We want a toy for the cheap end of the gift shelf: a little quadcopter that looks like a formula car, with its four propellers where the wheels would be, plus a hand remote. Kids from about eight will fly it round the living room and also drive it along a smooth floor. They should be able to switch between the two in a few seconds without tools. It has to be cheap, and we plan on 200,000 a year.

The craft has to fit a 200 x 160 x 60 mm space in the gift box and weigh no more than 55 g ready to fly. The remote gets 125 x 85 x 50 mm, and small hands must be able to hold it. I want at least 5 minutes of hovering per charge and 25 m of radio reach. Run the craft on one 3.7 V lithium cell and stay within 20 W at full throttle. The cell comes out for charging on the USB lead we already buy, which takes a keyed two-pole BT2.0 plug. The remote runs on ordinary AAA cells. It will hit walls and furniture all day, so the blades mustn't catch a finger or a wall from the side, and the motors must stop by themselves if a propeller jams or the radio link drops. For toy safety, battery covers may open only with a tool, and their screws must stay with the cover.

We're a toy moulding shop with a hand assembly line. Keep to plain open-and-shut moulds, with a side core only where there's no way round it. Nobody on the line should need more skill than a screwdriver and a simple jig call for.

## Design

## What the brief turns into

- **Hover:** I budget 43 g, so each rotor carries 10.8 g. A dense grade of moulded foam could bring the craft to about 49 g, so I check lift at that mass too.
- **Driving:** no lift is needed, only a forward push.
- **Crashes:** the nose, wings and tail reach out furthest, but the rings take side knocks between them, so they must flex.
- **Charging:** the cell comes out after every flight, so that cover must stand many openings.

## How it drives on the floor

| Option | For | Against |
|---|---|---|
| Powered wheels | Switches from the remote | Two more motors of 3.25 g add 6.5 g. With a 49 g craft that already uses up the 55 g, before any gears |
| Rear rotors tipped by an actuator | Switches from the remote | An extra actuator, driver and leads in a cheap toy |
| **Rear rotors tipped by hand** | No extra motor | The child must pick the toy up |

I choose the third. The rear rotors tip 80° forward and pull with 2 x 21 g x sin 80° = 41 g. Three free wheels carry the craft, one under the nose and one under each side wing. Unequal thrust steers it; grip and steering on a smooth floor are to be tested.

The rear axle lies 30 mm above the floor and the front one 19 mm. A tipped ring reaches 20.8 mm below its axle, which leaves 9.2 mm. At the front axle's height it would strike the floor.

## Rotors, rings and lift

Geared motors could turn larger propellers, but need four more gear pairs and shafts. A 7 x 16 mm coreless motor turns a 37 mm propeller directly, so I use that. The propeller has three blades of 22 mm pitch.

- **Lift:** I estimate 21 g each at 3.7 V, so 84 g in all, and 74 g at 3.4 V. That is 1.95 times 43 g at 3.7 V and 74/49 = 1.5 at worst.
- **Torque:** the propeller needs 0.86 mN m at 41,000 rpm. The motor gives 1.3 mN m at the controller's 2 A limit.
- **Bearings:** two bushes inside the bought motor carry the shaft.

Each ring is 42 mm across and 9 mm high. Its wall is 0.78 mm at the parting and thins to 0.6 mm below the top bead. The blades clear it by about 1.8 mm and lie within its height.

Each pair of rings, with motor cups and axle, is one moulding. The motor snaps in from below. Three tabs above it take the thrust, and three barbed fingers hold its lower end. Tabs and barbs lie in different sectors, so the cup draws without a side core.

## A joint that snaps level or tipped

A friction joint could stop halfway, and the craft would then try to fly with skewed thrust. I use a pointed cam under the rear axle, pressed by a sprung plunger, which throws the pods onto one of two hard stops.

- **Spring:** 0.6 N/mm x (12.4 - 8.2) mm = 2.5 N at rest.
- **Holding torque:** 2.5 N x 4.4 mm x tan 32° = 6.9 mN m without friction. The rotor axes cross the tilt axle, so thrust adds no moment. Air, leads and switch may add about 4 mN m, an estimate.
- **Turning force:** about 1.5 to 2.5 N on a ring with friction, still to be tested.
- **Bearings:** 5.4 mm journals run in 5.6 mm plastic bores under screwed caps.

While the pods are level, the cam also presses a small switch. If that circuit is open, as with a broken lead or with pods that friction balances on the cam's rounded point, take-off is barred.

## Skin and skeleton

A plastic body would carry everything in one piece, but a 0.7 mm PP skin weighs 0.7 x 0.9 = 0.63 kg/m². A 3 mm foam skin at 0.1 g/cm³ weighs 0.30 kg/m². So the shape is foam, and a PP frame carries motors, board and cell. Its floor is 0.75 mm thick, and its bearing cheeks are 1.2 mm. The foam is left out under parts of the thin canopy.

## Materials and processes

| Pieces | Material | Process and what it asks |
|---|---|---|
| Body, spoiler | Foam | Beads fused by steam; 2° draft on the wings' edges and the spoiler's feet |
| Frame, pods, canopy, fins, caps, wheel legs, wheels, belly cover | PP | Injection moulded; thin walls, mostly 0.6° draft or more |
| Propellers, two hands | PP | Injection moulded; blades at least 0.75 mm at their thickest, so that they fill |
| Detent plunger | Acetal | Injection moulded, parted on its middle plane |
| Detent spring | Stainless steel 304 | Coiled |
| Remote shells, door, keys, slider, stick caps | ABS | Injection moulded |
| Cell contacts | Stainless spring steel 301 | Stamped and bent from strip |
| Two boards | FR4 | Etched, placed, reflowed |
| Barometer pad | Foam | Die cut |

At this volume every moulded piece earns its own mould. The fin, wheel leg and bearing cap each serve both sides from one shape. Side cores remain only for the wheel-pin holes. The 0.8 mm dimples in the front wing's tips should strip from the mould, as the foam is soft.

## Supply, leads and bought parts

The cell is a 350 mAh pouch. Hover takes 4 x 0.75 = 3 A, so 85% of the charge lasts 0.35 x 0.85 / 3 h = 6 minutes. A blocked motor would draw 3.7 V / 0.5 ohm = 7.4 A, or about 5.5 A with the resistance of cell, leads and switch. The controller therefore holds each to 2 A, below the plugs' 2.5 A, and cuts all four after 0.1 s at that limit.

Motor leads run in a groove under each arm and axle. The rear ones have a slack loop for the tilt. The tilt switch has a 1 mm pitch plug, whose contacts don't match the 1.25 mm motor sockets.

Motors, cell, plugs, switches, stick units, wheel pins, screws and the brass insert are bought. Both radios have a quarter-wave wire aerial.

## The remote

Two sprung sticks stand 64 mm apart. Three AAA cells give 4.5 V for a 3 V regulator. The 13 keys come as six mouldings: nine face keys in two groups, two single corner keys and two shoulder keys. The face keys hang on springy arms.

## Assembly and charging

1. Fit the nose wheel, insert, spring, plunger and tilt switch to the frame.
2. Snap the motors into the pods, lay the pods in the frame, and screw down the front beam and rear caps.
3. Screw in the board and plug in the leads.
4. Join fins and wheel legs through the wings, and glue on the spoiler.
5. Lower the body, screw on the canopy from below, and press on the propellers with each motor backed from underneath.
6. Plug in the cell and close the belly cover.
7. For the remote, lay the keys and the finished board in the front shell, screw the board down, screw on the rear shell, and fit cells and door.

The belly cover has a tongue and one captive M1.6 screw. Its thread is a brass insert, because it is used at every charge.

## Check against the brief

| Target | Verdict |
|---|---|
| Craft within 200 x 160 x 60 mm | Met: about 177 x 140 x 53 mm |
| Remote within 125 x 85 x 50 mm | Met: about 110 x 75 x 41 mm over the sticks; the grip in small hands is to be tested |
| 55 g | Met on estimate: 43 g, or about 49 g in dense foam; to be weighed |
| 5 minutes' hover | 6 minutes calculated at 43 g; to be tested. Dense foam would miss it: at 49 g, 6 x (43/49)^1.5 = 4.9 minutes. So the foam must be the light grade, or the cell larger |
| 25 m reach | To be tested |
| One 3.7 V cell, 20 W | Not shown yet: at the rated 3.7 V, 4 x 1.3 A x 3.7 V = 19.2 W, or about 19.5 W with the board, is close to the limit for an estimated current. On a freshly charged cell, at 4.2 V, even the same current would make 21.8 W, and a spin-up could exceed 20 W too. The controller therefore caps the craft's total draw at 20 W, which at 4.2 V allows 20 / 4.2 = 4.8 A instead of 5.2 A and slows the spin-up; to be tested |
| Change of mode without tools | Met: one push on a ring |
| BT2.0 charging plug, AAA cells | Met |
| Blades guarded from the side | Met in flight while the ring keeps its shape; a hard knock could bend it through the 1.8 mm gap, to be tested. Missed in driving: the tipped rear rings turn their open faces forward and back, where a finger can reach the blades. They need a grille on each face, which isn't in the model yet; its mass and lost lift have to be worked out. As modelled, the blades are open above and below, close to the fingers that turn a ring. The controller therefore cuts all four motors after each landing, when the tilt switch changes or when the craft is lifted while driving, and starts them only on a new command with the craft lying still; to be tested. A loose contact would then end a flight |
| Stop on jam or lost link | To be tested; it rests on firmware alone. The cut for a lost link isn't in the model yet: how long the controller waits for a signal before it stops all four motors has to be set. A hung program could also leave the blades turning. A hardware watchdog in the controller, with a clock of its own, therefore resets it after 0.1 s without a sign from the program, and in reset the motors are off |
| Covers need a tool and keep their screws | Met: both screws are captive |
| Side cores only where there's no way round | Not shown: only the frame and wheel legs have them, for the pins, but slots open below, into which the pins snap, might do without; to be worked out before the moulds are cut. The spoiler's end plates are plain, as a styling hole in each would need two more side cores |
| Screwdriver and simple jigs on the line | To be tested: the hot insert and the glued spoiler are the hardest steps, provided that the boards come fully soldered |
| Cheap | Not costed; bought parts, moulds and line time must be added up for 200,000 a year before release |

Weak spots, of which I accept the first two:

- Charging needs a screwdriver every time.
- A propeller hub clears its motor cup by 0.5 mm, or 0.3 mm if the motor sits down on its barbs.
- With the wheels held, I estimate that 6 to 7 N on one rear ring bends the frame for good. A push that turns the pods is relieved well before that, but only until they meet their stop; a push held on there isn't, nor is a sideways blow. A child can push that hard, so this stays open: the frame's tail needs deeper spars or a thicker floor, then crash tests, and hard pushes against both stops.

## Motors that could start or run on near a child's fingers

Three of the controller's duties in the table have no shape in the model: the cuts and the restart rule that guard fingers from the blades, the jam and link stops with the watchdog behind them, and the 20 W cap. The craft isn't released until all three have passed their tests.

design.py (build123d, millimetres) builds the pieces and their assembly, and ends with product, the parts list, where each made piece names the folder of its shop programs. Its other words: bodies: what moves as one, the first standing still; joins: how the copies of a body hold; joints: a tree, each at 0 in the pose drawn; holds_by: the pair that keeps a setting, or hand, or load; loose: taken away before the rest moves; stops: copies that meet at the end of a range; followers: pushed along until they touch; rolls: how it runs on the floor; springs: their two ends; cables: drawn only; order: each copy with the way it comes from, and how far; show: about six seconds of the product at work; along: threaded on before the wire is fixed; beside: lies by the product; limbs: a latch, tab or flap that bends as part of its piece; yearly: how many are made in a year; spec: the ratings, loads, sizes and flows of such a product; drives: what moves each axis; balances: it walks, flies, swims or balances. Part 1 of 3:

FILE: design.py
"""Formula-car toy quadcopter with tilting rear pods, and its remote."""
import math
from functools import cache

from build123d import *


# ---------------------------------------------------------------- craft: axes
# x across (+x is the craft's left), y from nose to tail, z up; the origin is on the floor midway between the rotors.
FRONT_X, FRONT_Y, FRONT_Z = 33, -47, 19          # front rotor axis, and the height of its axle
REAR_X, REAR_Y, REAR_Z = 36.5, 47, 30            # rear rotor axis, and the height of the tilt axis
TILT = 80                                        # the rear pods tip forward this far to drive on the floor
BLADES_AT = (45, 55, 35, 75)                     # each propeller's angle in its pod at rest
BELLY_Z = 9
WHEEL_D, WHEEL_W, AXLE_D, AXLE_L = 10, 2.4, 1.5, 5
FIN_X, MAIN_WHEEL_Y = 32, 14                     # fins above the wings, main wheels below them
DRAFT, FOAM_DRAFT = 0.6, 2
PRESS, LIGHT_PRESS, RIB_PRESS = 0.05, 0.03, 0.06  # interference of press fits, of those on thin shafts, and of flats that bite on a peg
SCREW_D, SCREW_L, PILOT_D, CLEAR_D, BOSS_D = 1.4, 5, 1.1, 1.6, 3.2  # the craft's thread-forming screws

# ---------------------------------------------------------------- craft: skin
# Half sections of the fuselage: y, crown z, then (x, z) of deck edge, flank, shoulder, widest line and belly edge.
FUSELAGE = [
    (-85, 16, (1, 15.8), (3.5, 15.4), (6, 14.8), (6.6, 11), (6.2, 9)),
    (-78, 21.2, (1.6, 20.9), (4.2, 19.7), (6.9, 18), (7.8, 11), (7.4, 9)),
    (-66, 27.3, (4.8, 26.6), (6.3, 25.8), (8, 24.6), (9.8, 11), (9.4, 9)),
    (-53, 29.6, (6.2, 29), (7.6, 28.1), (9.2, 26.8), (10.6, 11), (10.2, 9)),
    (-42, 30.6, (6.2, 30), (7.6, 29), (9.2, 27.5), (10.6, 11), (10.2, 9)),
    (-37, 31.4, (6.2, 30.8), (7.8, 29.6), (9.6, 27.8), (11, 13), (10.4, 9)),
    (-31, 32.2, (7.5, 31.4), (10.8, 29.7), (15, 27.8), (16.6, 15), (15, 9)),
    (-23, 33.3, (9.5, 32.6), (13.8, 30.8), (19.4, 28.8), (22.4, 17.5), (19.6, 9)),
    (-10, 36, (11, 34.6), (16, 32.8), (22, 31), (28, 20.5), (22, 9)),
    (-3, 46.2, (5.2, 45.5), (9.8, 42), (22.2, 35.8), (29, 22), (22, 9)),
    (9, 47.4, (5.2, 46.7), (10, 43), (23.6, 36.6), (28, 24.3), (22, 9)),
    (18, 47.4, (5, 46.7), (10.5, 43.2), (18.5, 38), (22, 26), (19.6, 9)),
    (28, 47, (4.8, 46.3), (10, 42.6), (14.4, 36.8), (16.6, 27), (15.4, 9)),
    (40, 46.6, (4.5, 45.9), (9, 42), (12.4, 36.5), (14, 27), (13.2, 21)),
    (54, 46.2, (4, 45.4), (8.4, 41.4), (11.6, 36.5), (13.6, 27), (13, 21)),
    (62, 45.8, (3, 45), (6, 41.5), (10, 35), (12.4, 27), (11.8, 23)),
    (80, 45, (2.4, 44.2), (4.5, 41), (8, 34), (9, 27), (8.6, 25)),
]
# Half sections of the cockpit with its ridge, which runs on as the air scoop.
COCKPIT = [
    (-44.5, 29.6, (1, 29.5), (1.6, 29.2), (2.6, 28.8), (3, 28), (2.5, 27)),
    (-42, 32.6, (1.3, 32.4), (2, 31.8), (4.6, 30.8), (5.6, 28), (5, 27)),
    (-38, 34.4, (1.6, 34.2), (2.3, 33.5), (5.2, 32.2), (6.8, 28), (6, 27)),
    (-30, 36.8, (2.3, 36.6), (3, 35.7), (7, 33.8), (9.4, 28), (8, 27)),
    (-21, 39.4, (3, 39.2), (3.8, 38.1), (9, 35.9), (12, 28), (10, 27)),
    (-13, 41.6, (3.4, 41.4), (4.3, 40), (9.8, 37.8), (13.4, 28), (11, 27)),
    (-8, 44.6, (3.8, 44.4), (5, 41.6), (9.8, 39.4), (13.4, 28), (11, 27)),
    (0, 45, (3, 44.7), (4.4, 41.6), (9, 39.6), (12, 28), (11, 27)),
]
# Half sections of the room inside, open to the belly
ROOM = [
    (-75, 19, (1, 18.8), (2.5, 18.1), (4.2, 16.7), (4.9, 10), (5, 4)),
    (-66, 24, (3.5, 23.5), (4.3, 23), (5.2, 22), (6.4, 10), (6.5, 4)),
    (-53, 26.3, (4.8, 25.8), (5.6, 25.3), (6.4, 24.4), (7, 10), (7.1, 4)),
    (-42, 27.4, (4.8, 27), (5.6, 26), (6.4, 25), (7, 10), (7.1, 4)),
    (-36, 30, (3, 29.4), (5.6, 27), (7, 25.3), (7.6, 10), (7.7, 4)),
    (-30, 33, (4, 31.6), (8, 27.8), (11.8, 25.6), (12.2, 10), (12.3, 4)),
    (-22, 35.4, (6, 33.4), (10, 28.5), (16.2, 26.3), (16.7, 10), (16.8, 4)),
    (-10, 38.6, (7, 35.6), (12, 29.6), (18.6, 28.2), (19, 10), (19.1, 4)),
    (0, 43, (4.4, 42.4), (8.5, 39.2), (18.6, 33.8), (19, 10), (19.1, 4)),
    (9, 44, (4.2, 43.5), (8.5, 40.2), (18.6, 35.2), (19, 10), (19.1, 4)),
    (18, 44, (4, 43.5), (8.5, 40.5), (15.6, 35.8), (16.4, 10), (16.5, 4)),
    (28, 43.7, (3.6, 43.1), (7.8, 40.2), (11.4, 35.6), (12.4, 10), (12.5, 4)),
    (40, 43.3, (3.4, 42.7), (6.7, 40), (9.6, 35.3), (10.4, 10), (10.5, 4)),
    (54, 42.9, (3, 42.2), (6, 39.4), (8.9, 35), (10, 10), (10.1, 4)),
    (63, 42.4, (1.8, 41.8), (3.4, 39.6), (7.8, 33.5), (9.6, 10), (9.7, 4)),
    (77, 41.8, (1, 41.4), (2.2, 39.6), (5.6, 33.5), (7.6, 10), (7.7, 4)),
]
CREASE = 1.2                                     # the skin's edges are blended over this much each way
WING_BLEND, NOSE_BLEND = 2.5, 1                  # where the wings' tops meet the flanks and the nose
FOAM_T = 3
NOSE_TIP, NOSE_R = [(0, -82.6), (7.2, -77.6)], 1  # the blunt arrow head, in plan
TAIL_END = [(67, 27), (79, 45)]                  # the raked back of tail and pylons: (y, z)

WING_Z, WING_RAKE, WING_T = 28.5, 0.2, 7.5       # top at y = 0, rise a mm toward the tail, thickness
WING = [(14, -30), (23, -20.3, 10), (69.8, -3, 6), (70.8, 15, 6), (32, 21, 20), (12, 27)]  # x, y, corner radius
WING_POCKET = [(22.1, -17.1, 1), (66.5, -0.8, 3), (67, 22), (46, 22), (40, 16.3), (22.1, 19, 1)]  # its hind rim only carries the wheel leg
HATCH = [(0, -12), (3, -11.4), (4.4, -9.4), (10.4, -8.2), (12.8, -12.4), (10.8, -25.4), (12.4, -26.4), (15.2, -23), (18, -10), (18.6, -2), (18.6, 9), (13.6, 15), (4.8, 25.4), (3.4, 30), (0, 30)]  # the foam is left out under the canopy
HATCHES = [dict(x=(-4, 4), y=(-63.5, -47)), dict(x=(-3.2, 3.2), y=(38.6, 52))]
SKIRT_ARCH = [(-19, 4), (-12, 18.4, 4), (16, 24, 4), (30, 22, 4), (42, 22), (42, 4)]        # the flanks are cut up under the wings: (y, z)
FRONT_WING = [(0, -86.6, 200), (38, -83, 0), (38, -68.5, 0)]
FRONT_WING_TOP = [(-88, 14.2), (-68, 15.8)]      # (y, z)
FRONT_WING_POCKET = [(0, -83.2), (40, -80, 1), (40, -71.8, 1), (36.5, -71.8), (33, -67), (16, -67), (12, -71.8), (0, -71.8)]
FRONT_TIP = dict(x=(36.8, 43.6), y=(-83.4, -68), z=(8.5, 16.4))
TIP_DIMPLE = dict(y=-76, z=12.6, size=(6, 1.8), deep=0.8)
PYLON = [(27, (5, 15.4), (54.6, 69)), (35.5, (5.6, 15), (56, 75)), (46.5, (7, 14), (73, 81))]  # z, x span, y span
PYLON_POCKET, PYLON_POCKET_X = [(58, 4), (58, 34), (70, 39.6), (70, 4)], (4, 11.9)  # (y, z)
PYLON_TENON = dict(x=(9, 12), y=(74.4, 77.4), z=(46.4, 48.4))
FOAM_SQUEEZE, BOND_LINE = 0.1, 0.1               # a side: of the foam round the canopy's pegs, and of the glue round the tenons in the spoiler's feet

# Sections of the spoiler: x, nose y, tail y, top z at the nose, top z at the tail.
SPOILER = [(0, 72.5, 90.6, 51.8, 52.2), (19, 72.3, 90, 51.6, 52.1), (38, 71.6, 88, 51.1, 51.8)]
SPOILER_BOTTOM, SPOILER_PARTING = 47.2, 49.5
SPOILER_FOOT = dict(x=(7, 14), y=(72.6, 79.1))   # on each pylon
SPOILER_PLATE_X = (37, 41)
SPOILER_PLATE = [(68.2, 45, 3), (82, 45, 8), (92, 49.5, 2), (89.5, 52.8, 2.5), (78, 53.4, 20), (68.2, 52.4, 3.6)]  # y, z, corner radius

CANOPY_T, CANOPY_RIM = 0.72, 1.6                 # wall, and the height of the ridges beside the cockpit
CANOPY = [(0, -69.5), (5, -66.3), (7, -52), (10.2, -51.6), (10.2, -36.9), (8, -35.5), (13.6, -31), (18.2, -23), (21, -9),
          (21.4, -3), (22.6, 6.5), (22.6, 8.5), (16, 16), (7, 26), (5.2, 39.4), (12.2, 39.4), (11.7, 54.4), (5, 54.4), (0, 55)]
CANOPY_WINDOW = [(5.2, 40.9), (10.5, 40.9, 1), (10.1, 52.9, 1), (5, 52.9)]  # its two straps frame a white panel over the rear axle
CANOPY_HOOPS = [(-39, -37), (-24.6, -20.8)]      # across the cockpit
LOUVRES, LOUVRE, LOUVRE_STEP, LOUVRE_H = 5, dict(x=(13.9, 18.4), y=(-11.2, -10.4)), (-0.75, 1.75), 0.5  # the lowest slat, and the step to the next
CANOPY_OPENING = [(0, -44.8), (4.2, -44), (6.2, -41), (6.6, -36), (9, -27), (11.8, -12.4), (9.8, -9.4), (4.6, -11.2), (3.8, -14.6), (0, -15)]
CANOPY_RIDGE = [(6.9, -35.3), (9.2, -27), (12, -12.3), (8.2, -3.5), (9.6, -3), (13.4, -12.2), (10.5, -27.3), (8.1, -35)]
CANOPY_BOSSES = [(-60, 21), (33.5, 37)]          # y, lower face
CANOPY_PEG = dict(x=20.6, y=4, d=2, low=32)      # pushed into the foam

FIN = [(-14.7, 0.8, 1), (-7, 3, 2.4), (5, 3.9, 4), (16, 4.3, 5.4), (19.5, 4.2, 5.2)]  # y, half width, height over the wing
FIN_T, FIN_SCREW_Y, FIN_PEG_Y, FIN_PEG_D = 0.78, 6, 0.5, 1.6
LEG_FLANGE = dict(x=(-2.8, 2.8), y=(-1.4, 16.6), t=0.8)
FORK_GAP, FORK_T, FORK_R = 2.8, 0.85, 1.8

# ---------------------------------------------------------------- craft: pods
# A pod's origin lies on its rotor's axis at the height of its axle, which points to -x.
RING_D, RING_Z, RING_T, RING_BEAD = 42, (-1, 8), 0.78, 0.12
POD_DRAFT, CUP_DRAFT = 0.8, 0.7
MOTOR_D, MOTOR_L, MOTOR_TOP = 7, 16, 3.6         # 716 coreless motor
SHAFT_D, SHAFT_TOP = 0.8, 9.4
CUP_D, CUP_Z, CUP_SLOT_W, CUP_SLOT_Z = 8.8, (-13.6, 4.4), 3.8, -3.4
CUP_HOLE_R, CUP_WINDOW = 1.8, 72                 # the hole in its lip, and the angle of the lip's window over each finger
CUP_BARB, CUP_BARB_PLAY = 0.4, 0.2               # under the motor's end, and the room that lets it snap in
SPOKE_T, SPOKES_AT = 1.1, (60, -60)
ARM_W, ARM_TIP_Z, ARM_ROOT_Z = 3.2, (-1.7, 0.6), (-3.2, 2.2)  # it deepens from the cup to the ring
GROOVE_W, GROOVE_TOP = 1.4, -0.4                 # the leads' groove under arm and axle
SHOULDER_D, SHOULDER_U, END_PLAY = 7, 21.5, 0.1  # the cheeks' faces lie this far from the rotors' axes
BEAM_W, BEAM_Z, BEAM_LUG_T, BEAM_SCREW_Y, FRONT_DROP_X = 4.2, (-1.9, 2.1), 2, 6.6, 7  # front axle, and where the leads leave it
JOURNAL_D, WAIST_D, BEARING_D, REAR_DROP_X = 5.4, 4.4, 5.6, 5.9                       # rear axle
LUG_X, LUG_Y, LUG_DEEP = (7, 9.3), (-4, -0.8), 7.3                                    # its two stop lugs
CAM_W, CAM_REST, CAM_ANGLE, CAM_TIP_R = 4, 4.4, 32, 0.5  # its pointed cam: width, radius to the plunger's nose at a stop, pressure angle, point
HUB_D, HUB_Z, HUB_TOP_D, HUB_T, STEM_D = 7.2, (4.9, 10.5), 4.8, 0.8, 2.4
BLADE = [(3, 3, 1), (5, 4.2, 0.95), (8, 5.6, 0.9), (11, 6, 0.85), (14, 5.6, 0.85), (16.8, 4.4, 0.85), (18.4, 2.6, 0.75)]  # radius, width in plan, greatest thickness, which the melt needs right to the tip
BLADES, BLADE_Z, BLADE_PITCH, BLADE_CAMBER, BLADE_EDGE = 3, 6.6, 22, 0.06, 0.3
AEROFOIL = [(0, 0), (0.06, 0.6), (0.3, 1), (0.6, 0.95), (0.85, 0.6), (1, 0)]  # share of the chord from the leading edge, and of the thickness between the edges' and the greatest

# ---------------------------------------------------------------- craft: frame and electrics
WALL, FLOOR_T, NECK_X, RIB_H = 0.75, 0.75, 6.6, (3, 5)
SPAR_H, SPAR_END_X = (5.6, 8.4, 7), 10.2         # the tail's two spars: height at the bay and at each end of the ramp
FLOOR_Z = BELLY_Z - FLOOR_T
RAMP_Y, TAIL_FLOOR_Z = (28, 40), 20.9
FRONT_CHEEK = dict(y=(-52, -37), top=25)
REAR_CHEEK = dict(y=(40.2, 54), top=37.5)
CHEEK_T = 1.2
CAP_X, CAP_Z, CAP_SCREW = (9.4, 13.5), (2.8, 4.4), (11.2, 4.65)  # the rear bearings' caps, from the middle of the axle
STOP_Y = (4.4, 6.3)                              # the caps' stop fingers
PLUNGER_W, PLUNGER_T, PLUNGER_H, PLUNGER_BAR = 7.6, 1.6, 6.6, 2.6  # the detent's plunger: a blade with a round nose, which straddles the spring
SPRING_D, SPRING_WIRE, SPRING_COILS, SPRING_L, SPRING_FREE = 4, 0.4, 8, 8.2, 12.4
PLUNGER_STROKE, GUIDE_PLAY, GUIDE_WALL, GUIDE_TOP, GUIDE_RIB_H = 2.3, 0.12, 0.8, 27.2, 3.2
TILT_SWITCH, TILT_SWITCH_Z = (5.8, 3, 3.6), 27.2  # detector switch, and the height of its pin
TILT_HOOK_X, TILT_HOOK_BARB, TILT_HOOK_PLAY = (-0.2, 1.2), 0.4, 0.2  # the hook that snaps over it, beside its tags
TILT_HOOK_TAPER, TILT_HOOK_SLIT = 3, 1.4         # degrees that each flank leans, and the gap beside its barb
TILT_PIN_D, TILT_PIN_FREE, TILT_PIN_TRAVEL, TILT_PIN_PRESSED = 1.4, 1.4, 1.1, 0.7
TOWER_D, TOWER_BORE = 4.9, 3.4
BAY_X, BAY_Y, BAY_TOP, BAY_WALL = 10.6, (-24, 20), 15.8, 0.95
BAY_SIDE_Z, BAY_END_Z = 13.6, 11.4               # its walls are cut down to these between the posts
BRIDGES_Y, BATTERY_STOP_X = (-13.5, 15), (4.5, 8.5)
BARO_CHIP, BARO_PAD = (2.5, 2, 0.95), (4.5, 3)
BATTERY_PLUG_L, BATTERY_PLUG_Z = 6.8, 12.4      # the BT2.0 plug on the cell's head
BATTERY_SOCKET_Y, BATTERY_PITCH = (2, 9.5), 2    # the socket on the board's pigtail, from the cell's head
BATTERY, BATTERY_Y = (20, 33, 7), 3              # 702030 pouch cell with its protection board
COVER_SCREW_Y, COVER_BOSS_T, COVER_TONGUE = 22.6, 1.2, (8, 2.4)
COVER_RIB_X, COVER_RIB_T, COVER_RIB_H = 3.2, 0.9, (1.4, 3.2)     # two keels: their depth at the ends and in the middle
COVER_SCREW_D, COVER_SCREW_L, COVER_NECK, COVER_HOLE_D = 1.6, 7, (1.1, 4.3), 1.3  # captive: its neck runs in a hole that is smaller than its thread
INSERT_D, INSERT_L, INSERT_TOP, INSERT_BOSS_D = 2.6, 3, 14, 4.6
INSERT_HOLE_D, INSERT_HOLE_L = 2.3, 4            # under the heat-set insert's knurl, and deeper than it for the melt
BOARD_X, BOARD_Y, BOARD_Z, BOARD_T = 14.4, (-24, 12), 18.2, 0.8
BOARD_SCREWS = [(12.2, -21.6), (-12.2, 9.6)]
BOARD_PEGS = [(-12.2, -21.6), (12.2, 9.6)]
MOTOR_SOCKETS = {"J1": (11.4, -13.6, 90), "J2": (-11.4, -13.6, 90), "J3": (6.6, 9, 0), "J4": (-6.6, 9, 180)}  # x, y, turn: front left, front right, rear left, rear right
MOTOR_PITCH, MOTOR_PINS_Y, MOTOR_PLUG_TOP = 1.25, -0.45, 5.7  # 1.25 mm wire-to-board plug; pin 1, at -x in each socket, is plus
TILT_SOCKET, TILT_PITCH, TILT_PLUG_TOP = (-7.4, 1.6, 90), 1, 5.6  # 1 mm JST SH plug, which no motor socket takes
PIGTAIL_PADS = (0, -20.6)                        # plus is at +x, on the board as in the socket
POWER_KEY, POWER_KEY_H, POWER_TAB_L, POWER_GAP = (8, -19), 5, 10, 0.4
POWER_BUTTON_D, POWER_BUTTON_H = 2.4, 1.2        # on the tab: it stands out further than the key travels, and less than the keel that guards it
BAROMETER, AERIAL = (-2.6, -14.4), (0, 10.6)
LEAD_D, BATTERY_LEAD_D = 0.6, 1.3

# ---------------------------------------------------------------- remote
REMOTE_AT, REMOTE_TURN = (25, -147), 39
REMOTE = [(0, 39.4, 240), (54.6, 32.2, 13), (55.2, -37, 17)]     # x, y, corner radius
REMOTE_PARTING, REMOTE_H, REMOTE_EDGE, SHELL_T = 16, 32.6, 5, 1.6
PANEL, PANEL_H = [(0, 33.8, 240), (48.6, 27.4, 7.5), (48.6, -28.6, 6)], 0.3
FLAP_X, FLAP_Y = 23, 32.6
FLAP_EAR = dict(x=(23.6, 26), y=(35.4, 37.3), z=(16, 26))  # a small rib at each side of it
FACE_DIMPLE = (-32, -3.6, 2)                     # x, y, diameter
STICKS = [(-32, 13.7), (32, 13.7)]
BEZEL_R, STICK_HOLE_R, DOME_R, DOME_T, THUMB_D, THUMB_TOP, STICK_SWING = 13.1, 9, 11.5, 1.2, 8.8, 17, 18
CLUSTER, CLUSTER_PITCH = (31.5, -11.2), 5.6
KEYS = {                                         # diameter, places
    "large": (8, [(-15.6, -2.2), (15.6, -2.2)]),
    "small": (4.6, [(-15.6, 7.2), (15.6, 7.2)]),
    "corner": (6.4, [(-44.6, 25), (44.6, 25)]),
    "trim": (5.8, [(CLUSTER[0] + i * CLUSTER_PITCH, CLUSTER[1] + j * CLUSTER_PITCH) for i, j in ((1, 0), (0, 1), (-1, 0), (0, -1))]),
    "centre": (2.8, [CLUSTER]),
}
KEY_PLAY, KEY_TOP, COLLAR_Z, KEY_STROKE = 0.3, 33.9, 29.6, 0.25
WEB_Z, KEY_ARM_W, EYE_D, KEY_PEG_D, KEY_PEG_L = (28.4, 29.4), 1.2, 4, 2, 2.4  # the keys' arms and eyes
CENTRE_EYES, TRIM_EYES, CORNER_EYE = [(-4, 7.2), (4, 7.2)], [(-13.6, 0), (13.6, 0)], (0, -11.2)  # in each group's own frame
TRIM_TIE, TRIM_TURN, CORNER_TURN = (9.8, 8.8), 45, 20
TACT, TACT_H = (3, 2.5, 1.2), 1.6                # tact switches
LAMPS, LAMP_D = [(-15.6, 3.4), (15.6, 3.4)], 1.1
SLIDER_Y, SLIDER_SLOT, SLIDER_TRAVEL = -1.8, (14.2, 6.3), 2
SLIDER_FLANGE = (17, 8.6, 1.1)                   # keeps it under the face
SLIDER_STEM, SWITCH_BODY, SWITCH_LEVER = (4.2, 3.8), (8.7, 3.9, 3.6), (1.5, 4)
SHOULDER_X, SHOULDER_SIZE = 36, (11, 5)
SHOULDER_BACK, SHOULDER_PIP, SHOULDER_IDLE = (1.7, 2.6), 0.5, 0.1  # depths of the shoulder keys' flanges, the pip behind them, and its gap to the switch
SIDE_PLUNGER, SIDE_TRAVEL = 0.7, 0.2             # the reach and travel of their switches
SHOULDER_STROKE = SHOULDER_IDLE + SIDE_TRAVEL
RADIO_BOARD = [(0, 24.2), (26, 24.2), (29, 32.3), (43.5, 30.4), (49.5, 24.5), (49.5, -20)]
RADIO_PROPS = [(42, 21), (36.5, -15.5)]          # under the sticks and the trim keys
REMOTE_AERIAL = (0, 21)
RADIO_Z, RADIO_T, PIVOT_H = 15.5, 1.6, 6.2
RADIO_SCREWS = [(-11, 19), (11, 19), (-45, -4), (45, -4)]
SHELL_SCREWS = [(-20, 28.8), (20, 28.8), (-42, -26), (42, -26)]
BIG_SCREW_D, BIG_SCREW_L, BIG_PILOT_D, BIG_CLEAR_D, BIG_BOSS_D = 2.2, 6.5, 1.75, 2.5, 4.8
SPIGOT_D, SPIGOT_L, SCREW_WELL_D = 4.4, 1.6, 5.2
LEVER_D, LEVER_FLAT, LEVER_Z = 3, 1.1, (6.2, 12)                 # the stick units' levers
CELL_D, CELL_L, CELL_Z, CELLS_Y = 10.3, 44.3, 6.6, (-16.2, -5.4, 5.4)  # three AAA cells
CELL_BAY = dict(x=(-27, 27), y=(-23, 11), top=12.1)
DOOR, DOOR_T, DOOR_SCREW_Y, DOOR_SLIDE = dict(x=(-28.6, 28.6), y=(-23, 17.4)), 1.4, 14.4, 1.6
CELL_STOPS, CELL_STOP_Y, CELL_RAMP = (21.05, 22.75), (2.6, 3.8), 4.8  # from the bay's middle to the ribs at the plus and the minus end, their place beside a contact, their lead-in
POLE_MARK, POLE_MARK_X = (4.4, 1, 0.3), 16       # length, width and depth of the strokes that mark the poles
TONGUE_W, TONGUE_L = 6, 1.4                      # the door's tongue
DOOR_HEAD, DOOR_SEAT = (4, 0.5), 0.5             # the door screw's flat head lies in a recess
DOOR_SCREW_L, DOOR_NECK, DOOR_HOLE_D = 10, (1.5, 5.6), 1.8  # captive: its neck runs in a hole that is smaller than its thread
CONTACT_T, CONTACT_W, CONTACT_TAB, CONTACT_R = 0.2, 4, (3.4, 2.6), 1
CONTACT_LEGS, CONTACT_BENDS = (1.6, 7.7, 3.8), (12.5, -47.5)
CONTACT_SLOT = (3.9, 1)


# ---------------------------------------------------------------- shaping helpers
def wing_top(y):
    return WING_Z + WING_RAKE * y


def both_sides(half):
    """A closed outline from its right half, which starts and may end on the centre line."""
    return [*half, *((-p[0], *p[1:]) for p in reversed(half) if p[0])]


def blended(points, blend):
    """A closed wire through points in space, each corner blended."""
    corners = [Vector(p) for p in points]
    cuts = []
    for before, here, after in zip(corners[-1:] + corners, corners, corners[1:] + corners[:1]):
        cuts.append([here + (p - here) * min(0.4, blend / (p - here).length) for p in (before, after)])
    edges = []
    for here, (a, b), (c, _) in zip(corners, cuts, cuts[1:] + cuts[:1]):
        edges += [Edge.make_bezier(a, here, b), Edge.make_line(b, c)]
    return Wire(edges)


def outline(points, plane=Plane.XY):
    """A sketch from corners (u, v) or (u, v, radius)."""
    if sum(a[0] * b[1] - a[1] * b[0] for a, b in zip(points, [*points[1:], points[0]])) < 0:
        points = points[::-1]
    with BuildSketch(mode=Mode.PRIVATE) as sketch:
        Polygon(*(p[:2] for p in points), align=None)
        for p in points:
            if len(p) > 2 and p[2]:
                fillet(sketch.vertices().sort_by_distance((*p[:2], 0))[0], p[2])
    return plane * sketch.face()


def stations(rows, step):
    """Half sections at even steps: straight between the rows, eased where they meet."""
    flat = [[r[0], 0, r[1], *(v for p in r[2:] for v in p)] for r in rows]

    def at(y):
        a, b = next(((a, b) for a, b in zip(flat, flat[1:]) if y <= b[0]), flat[-2:])
        return [u + (v - u) * (y - a[0]) / (b[0] - a[0]) for u, v in zip(a, b)]

    first, last = flat[0][0], flat[-1][0]
    count = round((last - first) / step)
    eased = [[sum(c) / 3 for c in zip(*(at(first + (last - first) * k / count + d * step) for d in (-0.6, 0, 0.6)))] for k in range(count + 1)]
    return [(r[0], [Vector(x, z) for x, z in zip(r[1::2], r[2::2])]) for r in eased]


def skin(rows, step, grow=0):
    """The solid through half sections, grown outward by a wall's thickness."""
    cuts, wires = stations(rows, step), []
    for k, (y, half) in enumerate(cuts):
        (y0, ahead), (y1, behind) = cuts[max(k - 1, 0)], cuts[min(k + 1, len(cuts) - 1)]
        ring = [Vector(-half[1].X, half[1].Y), *half, Vector(0, half[-1].Y)]
        points = []
        for before, here, after, p, q in zip(ring, ring[1:], ring[2:], ahead, behind):
            a, b = (here - before).normalized(), (after - here).normalized()
            way = (a + b).normalized()
            out = Vector(-way.Y, way.X)
            moved = here + out * (grow * math.hypot(1, (q - p).dot(out) / (y1 - y0)) / way.dot(a))
            points.append((moved.X if here.X else 0, y, moved.Y))
        wires.append(blended(both_sides(points), CREASE))
    return Solid.make_loft(wires)


@cache
def fuselage(grow=0):
    return skin(FUSELAGE, 3, grow)


@cache
def cockpit(grow=0):
    return skin(COCKPIT, 2, grow)


def across(profile, reach=100):
    """A side outline (y, z) drawn right across the craft."""
    return Solid.extrude(outline(profile, Plane.YZ.offset(-reach)), (2 * reach, 0, 0))


def upright(plan, z0=0, z1=60):
    """A plan outline (x, y) drawn straight up."""
    return Solid.extrude(outline(plan, Plane.XY.offset(z0)), (0, 0, z1 - z0))


def span(x, y, z, r=0):
    """A rectangular sketch between x and y limits, at height z."""
    return outline([(x[0], y[0], r), (x[1], y[0], r), (x[1], y[1], r), (x[0], y[1], r)], Plane.XY.offset(z))


def pad(x, y, z, r=0, draft=0.6, mode=Mode.ADD):
    """A drafted pad or pocket that has its full size at z[0] and narrows toward z[1]."""
    lean = abs(z[1] - z[0]) * math.tan(math.radians(draft))
    far = span((min(x) + lean, max(x) - lean), (min(y) + lean, max(y) - lean), z[1], max(r - lean, 0.1) if r else 0)
    return loft([span(sorted(x), sorted(y), z[0], r), far], ruled=True, mode=mode)


def post(x, y, d, z, draft=0.6, mode=Mode.ADD):
    """A drafted boss or hole that has its full size at z[0] and narrows toward z[1]."""
    high = abs(z[1] - z[0])
    plane = Plane((x, y, z[0]), x_dir=(1, 0, 0), z_dir=(0, 0, math.copysign(1, z[1] - z[0])))
    shape = Solid.make_cone(d / 2, d / 2 - high * math.tan(math.radians(draft)), high, plane) if draft else Solid.make_cylinder(d / 2, high, plane)
    return add(shape, mode=mode)


def slab(profile, x):
    """A side outline (y, z) drawn from x[0] to x[1]."""
    return Solid.extrude(outline(profile, Plane.YZ.offset(x[0])), (x[1] - x[0], 0, 0))


def rod(d, x, y=0, z=0):
    """A round bar along x."""
    return Solid.make_cylinder(d / 2, abs(x[1] - x[0]), Plane((min(x), y, z), z_dir=(1, 0, 0)))


def waisted(x0, x1, draft):
    """The layer between two x, drafted up and down from a parting at z = 0."""
    d = lean(8, draft)
    return Solid.extrude(outline([(x0, 0), (x0 + d, -8), (x1 - d, -8), (x1, 0), (x1 - d, 8), (x0 + d, 8)], Plane.XZ.offset(-25)), (0, -50, 0))


def turned(profile, at=(0, 0, 0), mode=Mode.ADD):
    """A profile (r, z) revolved about an upright axis."""
    return revolve(outline(profile, Plane.XZ).moved(Location(at)), Axis(at, (0, 0, 1)), mode=mode)


def pair(shape):
    return [shape, shape.mirror(Plane.YZ)]


def lean(high, draft=DRAFT):
    return abs(high) * math.tan(math.radians(draft))


def under_wing(upper, lower, y=(-32, 32)):
    """The layer between two depths below the wing's top."""
    return across([(v, wing_top(v) - drop) for v, drop in ((y[0], upper), (y[1], upper), (y[1], lower), (y[0], lower))])


def dimple(x, y, z, size, deep):
    return Solid.extrude(Plane((x - deep, y, z), x_dir=(0, 1, 0), z_dir=(1, 0, 0)) * Face(Wire(Edge.make_ellipse(size[0] / 2, size[1] / 2))), (deep + 1, 0, 0))


# ---------------------------------------------------------------- craft: body, canopy, spoiler, fins
@cache
def side_wing():
    with BuildPart() as wing:
        extrude(outline(WING, Plane.XY.offset(12)), amount=26, taper=FOAM_DRAFT)
        add(under_wing(0, WING_T), mode=Mode.INTERSECT)
        for way, radius in ((1, 2), (-1, 1.2)):
            face = wing.faces().filter_by(lambda f: way * f.normal_at().Z > 0.9)[0]
            fillet([e for e in face.edges() if e.center().X > 15], radius)
    return wing.part


@cache
def front_wing():
    with BuildPart() as tip:
        pad(**FRONT_TIP, draft=FOAM_DRAFT)
        fillet(tip.edges(), 1.2)
        add(dimple(FRONT_TIP["x"][1], **TIP_DIMPLE), mode=Mode.SUBTRACT)
    with BuildPart() as wing:
        extrude(outline(both_sides(FRONT_WING), Plane.XY.offset(BELLY_Z + 0.5)), amount=8, taper=FOAM_DRAFT)
        add(across([*FRONT_WING_TOP, *((y, 0) for y, _ in reversed(FRONT_WING_TOP))]), mode=Mode.INTERSECT)
        fillet([e for f in wing.faces() if abs(f.normal_at().Z) > 0.9 for e in f.edges() if abs(e.center().X) < 30], 1.1)
        add(pair(tip.part))
    return wing.part


def roots(edges, top, reach):
    """The edges in which a wing's flat top, at the height top(y), meets the fuselage."""
    return [e for e in edges if e.geom_type == GeomType.BSPLINE and all(abs(p.Z - top(p.Y)) < 0.02 and abs(p.X) < reach for p in (e @ t for t in (0, 0.5, 1)))]


@cache
def body_outside():
    """The white body before it is hollowed: nose, wings, cockpit, tail and pylons, with the holes that go in from above."""
    (y0, z0), (y1, z1) = TAIL_END
    (_, tip_y), (corner_x, corner_y) = NOSE_TIP
    with BuildPart() as trim:  # what the arrow head and the raked tail leave
        extrude(outline(both_sides([(0, tip_y, 2), (5 * corner_x, tip_y + 5 * (corner_y - tip_y)), (5 * corner_x, 100)])), amount=z1 + 10)
        add(across([(2 * y0 - y1, 2 * z0 - z1), (110, 2 * z0 - z1), (110, z1 + 10), (y1, z1 + 10), (y1, z1)]), mode=Mode.SUBTRACT)
    with BuildPart() as pylon:
        loft([span(x, y, z, 1) for z, x, y in PYLON], ruled=True)
        add(trim.part, mode=Mode.INTERSECT)
        pad((0, 20), (60, 90), (PYLON_TENON["z"][0], 60), draft=0, mode=Mode.SUBTRACT)
        pad(**PYLON_TENON, r=1)
        chamfer(pylon.faces().sort_by(Axis.Z)[-1].edges(), 0.4)
    with BuildPart() as holes:
        add(upright(both_sides(HATCH), 25))
        for hatch in HATCHES:
            pad(**hatch, z=(55, 20), r=1.5, draft=0)
        for side in (1, -1):
            post(side * FIN_X, FIN_SCREW_Y, BOSS_D + 0.4, (40, 20), 0)
            post(side * FIN_X, FIN_PEG_Y, FIN_PEG_D + 0.4, (40, 20), 0)
            post(side * CANOPY_PEG["x"], CANOPY_PEG["y"], CANOPY_PEG["d"] - 2 * FOAM_SQUEEZE, (45, CANOPY_PEG["low"] - 0.5), 0)
        for y, low in CANOPY_BOSSES:
            post(0, y, BOSS_D + 0.6, (low, 55), 0)
    with BuildPart() as body:
        add(fuselage())
        add(trim.part, mode=Mode.INTERSECT)
        arrow_head = body.faces().filter_by(lambda f: f.geom_type != GeomType.BSPLINE and f.center().Y < corner_y)
        fillet([e for e in arrow_head.edges() if e.bounding_box().size.X > 0.01], NOSE_R)
        add([cockpit(), front_wing(), *pair(side_wing()), *pair(pylon.part)])
        (front_y, front_z), (back_y, back_z) = FRONT_WING_TOP
        fillet(roots(body.edges(), wing_top, 30), WING_BLEND)
        fillet(roots(body.edges(), lambda y: front_z + (back_z - front_z) * (y - front_y) / (back_y - front_y), 10), NOSE_BLEND)
        add(holes.part, mode=Mode.SUBTRACT)
    return body.part


@cache
def body_hollows():
    """What is open to the belly: the room for the frame, pockets in the wings, and notches for cheeks and axles"""
    with BuildPart() as side:
        add(upright(WING_POCKET, 4))
        add(under_wing(FOAM_T, 40), mode=Mode.INTERSECT)
        for x, y, z, cheek, half, high in ((FRONT_X, FRONT_Y, FRONT_Z, FRONT_CHEEK, 4.6, 5), (REAR_X, REAR_Y, REAR_Z, REAR_CHEEK, 6.6, 6.3)):
            pad((x - SHOULDER_U - CHEEK_T - 0.05, 18), (cheek["y"][0] - 0.1, cheek["y"][1] + 0.1), (4, cheek["top"]), draft=0)
            pad((4, 18), (y - half, y + half), (4, z + high), draft=0)
        add(slab(SKIRT_ARCH, (8, WING_POCKET[0][0] + 1)))
        add(slab(PYLON_POCKET, PYLON_POCKET_X))
        pad((4, 18), (REAR_Y, PYLON_POCKET[-1][0]), (4, PYLON[0][0] + 0.1), draft=0)
    with BuildPart() as hollows:
        add([skin(ROOM, 4, 0.3), *pair(side.part), upright(both_sides(FRONT_WING_POCKET), 4, FRONT_WING_TOP[0][1] + 0.5 - FOAM_T)])
    return hollows.part


def make_body():
    with BuildPart() as body:
        add(body_outside())
        add(body_hollows(), mode=Mode.SUBTRACT)
    return body.part


@cache
def canopy_outside():
    """The canopy before the body's shape is taken out of it."""
    with BuildPart() as opening:
        add(upright(both_sides(CANOPY_OPENING)))
        for y in CANOPY_HOOPS:
            pad((-20, 20), y, (0, 60), draft=0, mode=Mode.SUBTRACT)
    with BuildPart() as plan:
        add(upright(both_sides(CANOPY), FRONT_CHEEK["top"] + 0.2))
        add([opening.part, *pair(upright(CANOPY_WINDOW))], mode=Mode.SUBTRACT)
    with BuildPart() as louvres:
        slat = Solid.extrude(span(**LOUVRE, z=30), (0, 0, 20))
        add([one for k in range(LOUVRES) for one in pair(slat.moved(Pos(Vector(LOUVRE_STEP) * k)))])
        add(fuselage(CANOPY_T + LOUVRE_H), mode=Mode.INTERSECT)
    with BuildPart() as ridges:
        add(pair(upright(CANOPY_RIDGE, 27)))
        add(fuselage(CANOPY_RIM), mode=Mode.INTERSECT)
    with BuildPart() as outside:
        add([fuselage(CANOPY_T), cockpit(CANOPY_T)])
        add(plan.part, mode=Mode.INTERSECT)
        add([ridges.part, louvres.part])
    return outside.part


@cache
def canopy_fixings():
    """Two screw bosses and two pegs under the canopy"""
    with BuildPart() as fixings:
        for y, low in CANOPY_BOSSES:
            post(0, y, BOSS_D + 0.2, (low + 12, low))
            post(0, y, PILOT_D + 0.05, (low, low + SCREW_L + 1), 0.5, Mode.SUBTRACT)
        for side in (1, -1):
            post(side * CANOPY_PEG["x"], CANOPY_PEG["y"], CANOPY_PEG["d"], (40, CANOPY_PEG["low"]))
        add(fuselage(CANOPY_T / 2), mode=Mode.INTERSECT)
    return fixings.part


def make_canopy():
    with BuildPart() as canopy:
        add(canopy_outside())
        add([fuselage(), cockpit()], mode=Mode.SUBTRACT)
        add(canopy_fixings())
    return canopy.part


def spoiler_section(x, y0, y1, z0, z1):
    points = [(y0 - 0.25, SPOILER_BOTTOM), (y0 - 0.4, SPOILER_PARTING), (y0, z0), ((y0 + y1) / 2, z1 + 0.2), (y1 - 0.4, z1), (y1 + 0.1, SPOILER_PARTING - 0.4), (y0 + 3, SPOILER_BOTTOM)]
    return Face(blended([(x, y, z) for y, z in points], 0.9))


def make_spoiler():
    """Solid foam, which keeps the tail light; its two feet are glued onto the pylons, whose tenons locate it."""
    (x0, x1), (y0, y1) = ((a - BOND_LINE, b + BOND_LINE) for a, b in (PYLON_TENON["x"], PYLON_TENON["y"]))
    (low, top), (inner, outer) = PYLON_TENON["z"], SPOILER_PLATE_X
    with BuildPart() as plate:
        add(slab(SPOILER_PLATE, SPOILER_PLATE_X))
        fillet(plate.faces().filter_by(Axis.X).edges(), 0.8)
        add(waisted(inner + 0.01, outer - 0.01, DRAFT).moved(Pos(0, SPOILER_PLATE[1][0], SPOILER_PARTING)), mode=Mode.INTERSECT)
    with BuildPart() as spoiler:
        loft([spoiler_section(*row) for row in sorted(both_sides(SPOILER))])
        add(pair(plate.part))
        for side in (1, -1):
            pad([side * x for x in SPOILER_FOOT["x"]], SPOILER_FOOT["y"], (SPOILER_PARTING, low), r=1.3, draft=FOAM_DRAFT)
            pad((side * x0, side * x1), (y0, y1), (low, top + BOND_LINE), r=1, mode=Mode.SUBTRACT)
    return spoiler.part


def fin_section(y, half, high):
    z = wing_top(y)
    return Face(blended([(-half - 0.1, y, z - 2), (-half, y, z + 0.3), (-half * 0.45, y, z + high), (half * 0.45, y, z + high), (half, y, z + 0.3), (half + 0.1, y, z - 2)], 0.7))


def leg_seat(y):
    """The top of a wheel leg's flange, under the wing's skin."""
    return wing_top(y) - FOAM_T


def make_fin():
    """The wedge on each wing; its boss and peg hold the wheel leg under the foam."""
    low, hollow = leg_seat(FIN_SCREW_Y + BOSS_D / 2), [*FIN[1:-1], (FIN[-1][0] - 0.9, *FIN[-1][1:])]
    with BuildPart() as air:
        loft([fin_section(y, half - FIN_T - 0.1, high - FIN_T) for y, half, high in hollow])
        add(under_wing(0, 10))
        post(0, FIN_SCREW_Y, BOSS_D + 0.15, (wing_top(FIN_SCREW_Y) + 5, low), mode=Mode.SUBTRACT)
        post(0, FIN_PEG_Y, FIN_PEG_D, (wing_top(FIN_PEG_Y) + 4, leg_seat(FIN_PEG_Y) - 1.4), mode=Mode.SUBTRACT)
    with BuildPart() as fin:
        loft([fin_section(*row) for row in FIN])
        pad((-2, 2), (FIN_PEG_Y - 2, FIN_SCREW_Y + 2), (WING_Z, WING_Z - 6), draft=0)
        add(air.part, mode=Mode.SUBTRACT)
        post(0, FIN_SCREW_Y, PILOT_D, (low, low + SCREW_L), mode=Mode.SUBTRACT)
    return fin.part


def fork(y, top, width):
    """Two cheeks that hang from a floor and hold a wheel's pin."""
    axle, inner = WHEEL_D / 2, FORK_GAP / 2
    high = top - axle + FORK_R
    with BuildPart() as cheek:
        add(slab([(y - width / 2, top), (y - FORK_R, axle - FORK_R, FORK_R - 0.3), (y + FORK_R, axle - FORK_R, FORK_R - 0.3), (y + width / 2, top)], (0, 5)))
        pad((inner - lean(high), inner + FORK_T + lean(high)), (y - 10, y + 10), (top, top - high), mode=Mode.INTERSECT)
        add(rod(AXLE_D - PRESS, (0, 5), y, axle), mode=Mode.SUBTRACT)
    return pair(cheek.part)


LEG_SCREW_Z = leg_seat(FIN_SCREW_Y + BOSS_D / 2) - 1.6


def make_wheel_leg():
    x, y, t = LEG_FLANGE.values()
    with BuildPart() as flange:
        extrude(span(x, y, 20, 1.5), amount=15)
        add(under_wing(FOAM_T, FOAM_T + t), mode=Mode.INTERSECT)
    with BuildPart() as leg:
        add(fork(MAIN_WHEEL_Y, leg_seat(y[1]), 4.2))
        pad((-FORK_GAP / 2 - 0.4, FORK_GAP / 2 + 0.4), (MAIN_WHEEL_Y - 0.55, MAIN_WHEEL_Y + 0.55), (leg_seat(y[1]), WHEEL_D + 1.5))
        pad((-0.9, 0.9), (FIN_SCREW_Y + 1, MAIN_WHEEL_Y), (LEG_SCREW_Z + 3, LEG_SCREW_Z + 0.02))  # a keel from the screw to the leg
        pad((-FORK_GAP / 2 - 0.4, FORK_GAP / 2 + 0.4), (MAIN_WHEEL_Y - 1.9, MAIN_WHEEL_Y), (LEG_SCREW_Z + 4, LEG_SCREW_Z + 0.02))
        add(under_wing(-5, FOAM_T + t / 2), mode=Mode.SUBTRACT)
        add(flange.part)
        post(0, FIN_SCREW_Y, BOSS_D, (LEG_SCREW_Z + 1.6, LEG_SCREW_Z), 0)
        post(0, FIN_SCREW_Y, CLEAR_D, (30, 20), 0, Mode.SUBTRACT)
        post(0, FIN_PEG_Y, FIN_PEG_D + 0.1, (30, 20), 0, Mode.SUBTRACT)
    return leg.part


def make_wheel():
    r, w, bore = WHEEL_D / 2, WHEEL_W / 2, AXLE_D / 2 + 0.1
    with BuildPart() as wheel:
        half = [(bore, w), (1.7, w), (1.9, 0.4), (r - 1.2, 0.4), (r - 1, w - 0.1), (r, w - 0.1, 0.6)]
        turned([*half, *((p[0], -p[1], *p[2:]) for p in reversed(half))])
    return wheel.part


# ---------------------------------------------------------------- craft: pods, propellers, motors
def cup_cores():
    """A motor cup's bore as two sets of sectors without undercuts: those that open upward, over the fingers' barbs, and those that open downward, under the lip's three tabs."""
    bore, end, grip, (low, top) = (MOTOR_D - PRESS) / 2, MOTOR_TOP - MOTOR_L - CUP_BARB_PLAY, 1.5, CUP_Z
    barb, flare = MOTOR_D / 2 - CUP_BARB, bore + lean(MOTOR_L - grip)

    with BuildPart() as windows:
        extrude(outline([(0, 0), *((CUP_D, way * CUP_D * math.tan(math.radians(CUP_WINDOW / 2))) for way in (-1, 1))], Plane.XY.offset(top)), amount=low - top, taper=DRAFT)
    blades = [windows.part.rotate(Axis.Z, a) for a in (0, 120, 240)]
    with BuildPart() as upward:
        room = turned([(1, end), (bore, end), (bore, end + grip), (flare, top), (1, top)], mode=Mode.PRIVATE)
        add([room.intersect(blade).solid() for blade in blades])
        post(0, 0, 2 * CUP_HOLE_R, (top, end))
    with BuildPart() as downward:
        turned([(1, low), (flare, low), (bore, MOTOR_TOP - grip), (bore, MOTOR_TOP), (1, MOTOR_TOP)])
        add(blades, mode=Mode.SUBTRACT)
        turned([(0, end), (barb, end), (barb, end - 0.25), (MOTOR_D / 2 + 0.05, low), (0, low)])
    return upward.part, downward.part

@cache
def pod():
    """Guard ring, spokes and motor cup, with the shoulder that leads into the axle."""
    low, high = RING_Z
    outer = RING_D / 2 - RING_BEAD + lean(high - 1.4, POD_DRAFT)
    inner, cup = outer - RING_T, CUP_D / 2

    def vane(thickness, draft, profile):
        with BuildPart() as part:
            add(waisted(-thickness / 2, thickness / 2, draft).rotate(Axis.Z, 90))
            add(Solid.extrude(outline(profile, Plane.XZ.offset(-2)), (0, -4, 0)), mode=Mode.INTERSECT)
        return part.part

    spoke = vane(SPOKE_T, 2, [(cup - 0.5, -3), (inner + 0.3, low + 0.2), (inner + 0.3, 1.8), (cup - 0.5, 0.3)])
    arm = vane(ARM_W, DRAFT, [*((0.7 - cup, z) for z in ARM_TIP_Z), *((-inner - 0.3, z) for z in reversed(ARM_ROOT_Z))])
    with BuildPart() as guard:
        turned([(inner, 0), (inner + 0.05, low, 0.2), (outer - 0.05, low, 0.2), (outer, 0), (RING_D / 2 - RING_BEAD, high - 1.4),
                (RING_D / 2, high - 1.1), (RING_D / 2 - 0.04, high, 0.3), (inner + lean(high, POD_DRAFT), high, 0.3)])
        turned([(0, CUP_Z[0]), (cup - lean(CUP_Z[0], CUP_DRAFT), CUP_Z[0]), (cup, 0), (cup - lean(CUP_Z[1]), CUP_Z[1], 0.35), (0, CUP_Z[1])])
        add([arm, *(spoke.rotate(Axis.Z, a) for a in SPOKES_AT)])
        add(rod(SHOULDER_D, (END_PLAY - SHOULDER_U, -inner - 0.15)))
        # The motor goes in from below, against the tabs that take its thrust, and the cup's three fingers snap under its end.
        for core in cup_cores():
            add(core, mode=Mode.SUBTRACT)
        slot = slab(both_sides([(CUP_SLOT_W / 2 + 0.2, CUP_Z[0] - 1), (CUP_SLOT_W / 2, CUP_SLOT_Z, 0.6)]), (-cup - 1, -2))
        add([slot.rotate(Axis.Z, a) for a in (0, 120, 240)], mode=Mode.SUBTRACT)
    return guard.part


def pod_pair(x, axle, middle=0):
    """Two pods moulded on one axle, whose middle is the origin; the leads' grooves run in from the cups and core the axle out."""
    end = x - CUP_D / 2 - 0.2
    with BuildPart() as both:
        add([*pair(pod().moved(Pos(x, 0, 0))), axle])
        for ends in ((-end, -middle), (middle, end)) if middle else ((-end, end),):
            pad(ends, (-GROOVE_W / 2 - 0.05, GROOVE_W / 2 + 0.05), (GROOVE_TOP - 3.4, GROOVE_TOP), draft=1, mode=Mode.SUBTRACT)
    return both.part


def make_front_pods():
    """Their axle is a beam that lies in the cheeks' slots and is screwed to two posts."""
    face, (low, high) = FRONT_X - SHOULDER_U, BEAM_Z
    with BuildPart() as axle:
        pad((-face - 0.5, face + 0.5), (-BEAM_W / 2, BEAM_W / 2), (low, high), draft=0)
        with BuildSketch(Plane.XY.offset(low)):
            SlotCenterToCenter(2 * BEAM_SCREW_Y, BEAM_W, 90)
        extrude(amount=BEAM_LUG_T)
        for side in (1, -1):
            pad((side * (face - 1.15), side * (face - 0.15)), (-BEAM_W / 2, BEAM_W / 2), (high, FRONT_CHEEK["top"] - FRONT_Z))  # closes the slot
            post(0, side * BEAM_SCREW_Y, CLEAR_D, (low, high), 0, Mode.SUBTRACT)
    return pod_pair(FRONT_X, axle.part)


def cam_flank(a, way):
    """Where the plunger's nose touches a flank of the cam, a degrees from its point, with the pods level: (y, z). The nose's centre runs on a spiral of one pressure angle."""
    slope, at = math.radians(CAM_ANGLE), math.radians(way * a - TILT / 2)
    reach = CAM_REST * math.exp(math.radians(TILT / 2 - a) * math.tan(slope))
    down = lambda angle: Vector(math.sin(angle), -math.cos(angle))
    return down(at) * reach - down(at + way * slope) * PLUNGER_T / 2


@cache
def tilt_cam():
    """The pointed cam under the rear axle's middle."""
    start = next(a / 10 for a in range(100) if cam_flank(a / 10, 1).X > cam_flank(a / 10, -1).X + 0.1)
    front, back = ([cam_flank(a, way) for a in (start, TILT / 4, TILT / 2)] for way in (-1, 1))
    point = (front[0] + back[0]) / 2
    with BuildPart() as cam:
        with BuildSketch(Plane.YZ) as profile:
            with BuildLine():
                ThreePointArc(point, *front[1:])
                Polyline(front[2], cam_flank(TILT / 2 + 8, -1), (-1.2, 1.6), (1.9, -0.6), cam_flank(TILT / 2 + 8, 1), back[2])
                ThreePointArc(point, *back[1:])
            make_face()
            fillet(profile.vertices().sort_by_distance(point)[0], CAM_TIP_R)
        extrude(amount=CAM_W, both=True)
        add(waisted(-CAM_W / 2, CAM_W / 2, 1), mode=Mode.INTERSECT)
    return cam.part


def make_rear_pods():
    """Their axle turns in the cheeks. Its cam goes over centre on the sprung plunger, which throws the lugs onto one stop or the other."""
    face, middle = REAR_X - SHOULDER_U, REAR_DROP_X - 0.9
    with BuildPart() as lug:
        front, back = LUG_Y
        add(slab([(front, 0), (front + lean(LUG_DEEP), -LUG_DEEP, 0.4), (back - lean(LUG_DEEP), -LUG_DEEP, 0.4), (back, 0), (-1.5, 1.9)], (0, 12)))
        add(waisted(*LUG_X, 1), mode=Mode.INTERSECT)
    with BuildPart() as axle:
        add([rod(WAIST_D, (-face, face)), *pair(rod(JOURNAL_D, (middle + 0.3, face + 0.5))), tilt_cam(), *pair(lug.part)])
    return pod_pair(REAR_X, axle.part, middle)


def camber(r, width, y, hand):
    """The height of a blade's middle surface at radius r, y ahead of its centre line."""
    slope = BLADE_PITCH / (2 * math.pi * max(r, 6))
    return BLADE_Z + hand * y * slope + BLADE_CAMBER * width * (0.5 - (2 * y / width) ** 2)


def blade_section(r, width, thickness, hand):
    """A cambered aerofoil with thin edges; its leading edge is the higher one."""
    across_blade = [(hand * width * (0.5 - s), BLADE_EDGE + (thickness - BLADE_EDGE) * share) for s, share in AEROFOIL]
    top, bottom = ([Vector(r, y, camber(r, width, y, hand) + way * t / 2) for y, t in across_blade] for way in (1, -1))
    return Face(Wire([Edge.make_spline(top), Edge.make_line(top[-1], bottom[-1]), Edge.make_spline(bottom[::-1]), Edge.make_line(bottom[0], top[0])]))


def propeller(hand):
    """Three blades on a cored hub; hand 1 turns anticlockwise, seen from above."""
    low, high = HUB_Z
    r, stem, bore = HUB_D / 2, STEM_D / 2, (SHAFT_D - LIGHT_PRESS) / 2
    with BuildPart() as blade:
        loft([blade_section(*row, hand) for row in BLADE])
    with BuildPart() as prop:
        turned([(0, low), (r, low), (r - lean(high - low), high - 1.4, 2), (HUB_TOP_D / 2, high, 0.4), (0, high)])
        add([blade.part.rotate(Axis.Z, 360 / BLADES * k) for k in range(BLADES)])
        turned([(stem, low), (r - HUB_T, low), (r - HUB_T - lean(high - low, 1), high - 1.2, 0.7), (stem + lean(high - low, 1), high - 1.2, 0.3)], mode=Mode.SUBTRACT)
        turned([(0, low), (bore + 0.3, low), (bore, low + 0.4), (bore, SHAFT_TOP), (0, SHAFT_TOP)], mode=Mode.SUBTRACT)
    return prop.part


def make_propeller_ccw():
    return propeller(1)


def make_propeller_cw():
    return propeller(-1)


def make_motor():
    """Can, end cap, magnet and the two bushes; z = 0 is its front face."""
    r, bore = MOTOR_D / 2, SHAFT_D / 2 + 0.02
    with BuildPart() as motor:
        turned([(bore, 0.7), (1, 0.7), (1, 0), (r, 0, 0.3), (r, -MOTOR_L, 0.3), (0, -MOTOR_L), (0, 1 - MOTOR_L), (r - 0.4, 1.6 - MOTOR_L), (r - 0.4, -0.6),
                (2.3, -0.6), (2.3, -11), (bore, -11), (bore, -9.5), (0.7, -9.5), (0.7, -1), (bore, -1)])
    return motor.part


def make_motor_rotor():
    """Shaft, hollow winding and commutator."""
    r, tip = SHAFT_D / 2, SHAFT_TOP - MOTOR_TOP
    with BuildPart() as rotor:
        turned([(0, tip), (r - 0.1, tip), (r, tip - 0.1), (r, -11.2), (2.5, -11.2), (2.5, -1.2), (2.9, -1.2), (2.9, -12.2), (0.7, -12.2), (0.7, -14.3), (0, -14.3)])
    return rotor.part


# ---------------------------------------------------------------- craft: frame, caps, belly cover
def floor_line(rise=0):
    """The underside of the frame's floor from nose to tail: (y, z)."""
    tail = TAIL_FLOOR_Z - FLOOR_T
    shift = rise * 0.42
    return [(-100, FLOOR_Z + rise), (RAMP_Y[0] - shift, FLOOR_Z + rise), (RAMP_Y[1] - shift, tail + rise), (100, tail + rise)]


def cheek(x, y, z, floor, sizes, slot):
    """The black plate outside the foam, with a slot of this half width down to the axle's height."""
    face, wide = x - SHOULDER_U, slot + lean(10, 1)
    pad((face - CHEEK_T, face), sizes["y"], (floor, sizes["top"]))
    add(slab([(y - slot, z), (y + slot, z), (y + wide, z + 10), (y - wide, z + 10)], (face - 2, face + 1)), mode=Mode.SUBTRACT)


def front_cradle():
    with BuildPart() as side:
        cheek(FRONT_X, FRONT_Y, FRONT_Z + BEAM_Z[0], BELLY_Z, FRONT_CHEEK, BEAM_W / 2 + 0.1)
    return pair(side.part)


def rear_cradle():
    """Each cheek is a bearing, with two posts for its cap and a block that stops the pods level."""
    (x, y), top, face = CAP_SCREW, REAR_Z + CAP_Z[0], REAR_X - SHOULDER_U
    with BuildPart() as side:
        cheek(REAR_X, REAR_Y, REAR_Z, TAIL_FLOOR_Z, REAR_CHEEK, BEARING_D / 2)
        add(rod(BEARING_D, (0, 20), REAR_Y, REAR_Z), mode=Mode.SUBTRACT)
        for way in (1, -1):
            post(x, REAR_Y + way * y, BOSS_D + 0.1, (TAIL_FLOOR_Z, top))
            pad((x, face - 0.5), (REAR_Y + way * y - 0.5, REAR_Y + way * y + 0.5), (TAIL_FLOOR_Z, top))
        pad((LUG_X[0] - 0.2, x), (REAR_Y - y - 1.4, REAR_Y + LUG_Y[0] + lean(REAR_Z - TAIL_FLOOR_Z)), (TAIL_FLOOR_Z, REAR_Z - LUG_DEEP + 2))
        for way in (1, -1):
            pilot(x, REAR_Y + way * y, top)
    return pair(side.part)


PLUNGER_TOP = REAR_Z - CAM_REST + PLUNGER_T / 2
SPRING_Z = PLUNGER_TOP - PLUNGER_BAR - SPRING_L
CAM_BULGE = min((cam_flank(a, -1) for a in range(5, TILT // 2)), key=lambda p: p.X)  # its foremost line, which presses the tilt switch while the pods are level
TILT_SWITCH_Y = REAR_Y + CAM_BULGE.X - TILT_PIN_FREE + TILT_PIN_PRESSED  # its face
TILT_HOOK_Z = TILT_SWITCH_Z + TILT_SWITCH[2] / 2 + TILT_HOOK_PLAY        # the underside of the barb over it


def guide_room():
    """A round well for the detent's spring, with a groove at each side for the plunger."""
    w, t = PLUNGER_W / 2 + GUIDE_PLAY, PLUNGER_T / 2 + GUIDE_PLAY
    with BuildPart() as room:
        post(0, REAR_Y, SPRING_D + 0.6, (GUIDE_TOP, SPRING_Z))
        pad((-w - 0.1, w + 0.1), (REAR_Y - t - 0.06, REAR_Y + t + 0.06), (GUIDE_TOP, SPRING_Z + 1.6), draft=0.5)
    return room.part


def tilt_hook_window():
    """The room under the barb of the tilt switch's hook, which is open through the floor."""
    (x0, x1), back, low = TILT_HOOK_X, TILT_SWITCH_Y - TILT_SWITCH[1], TAIL_FLOOR_Z - 3
    levels = ((low, lean(TILT_HOOK_Z - low), lean(TILT_HOOK_Z - low, TILT_HOOK_TAPER)), (TILT_HOOK_Z, 0, 0))
    with BuildPart() as window:
        loft([span((x0 - wider, x1 + wider), (back - ahead, back + 1 + wider), z) for z, ahead, wider in levels], ruled=True)
    return window.part
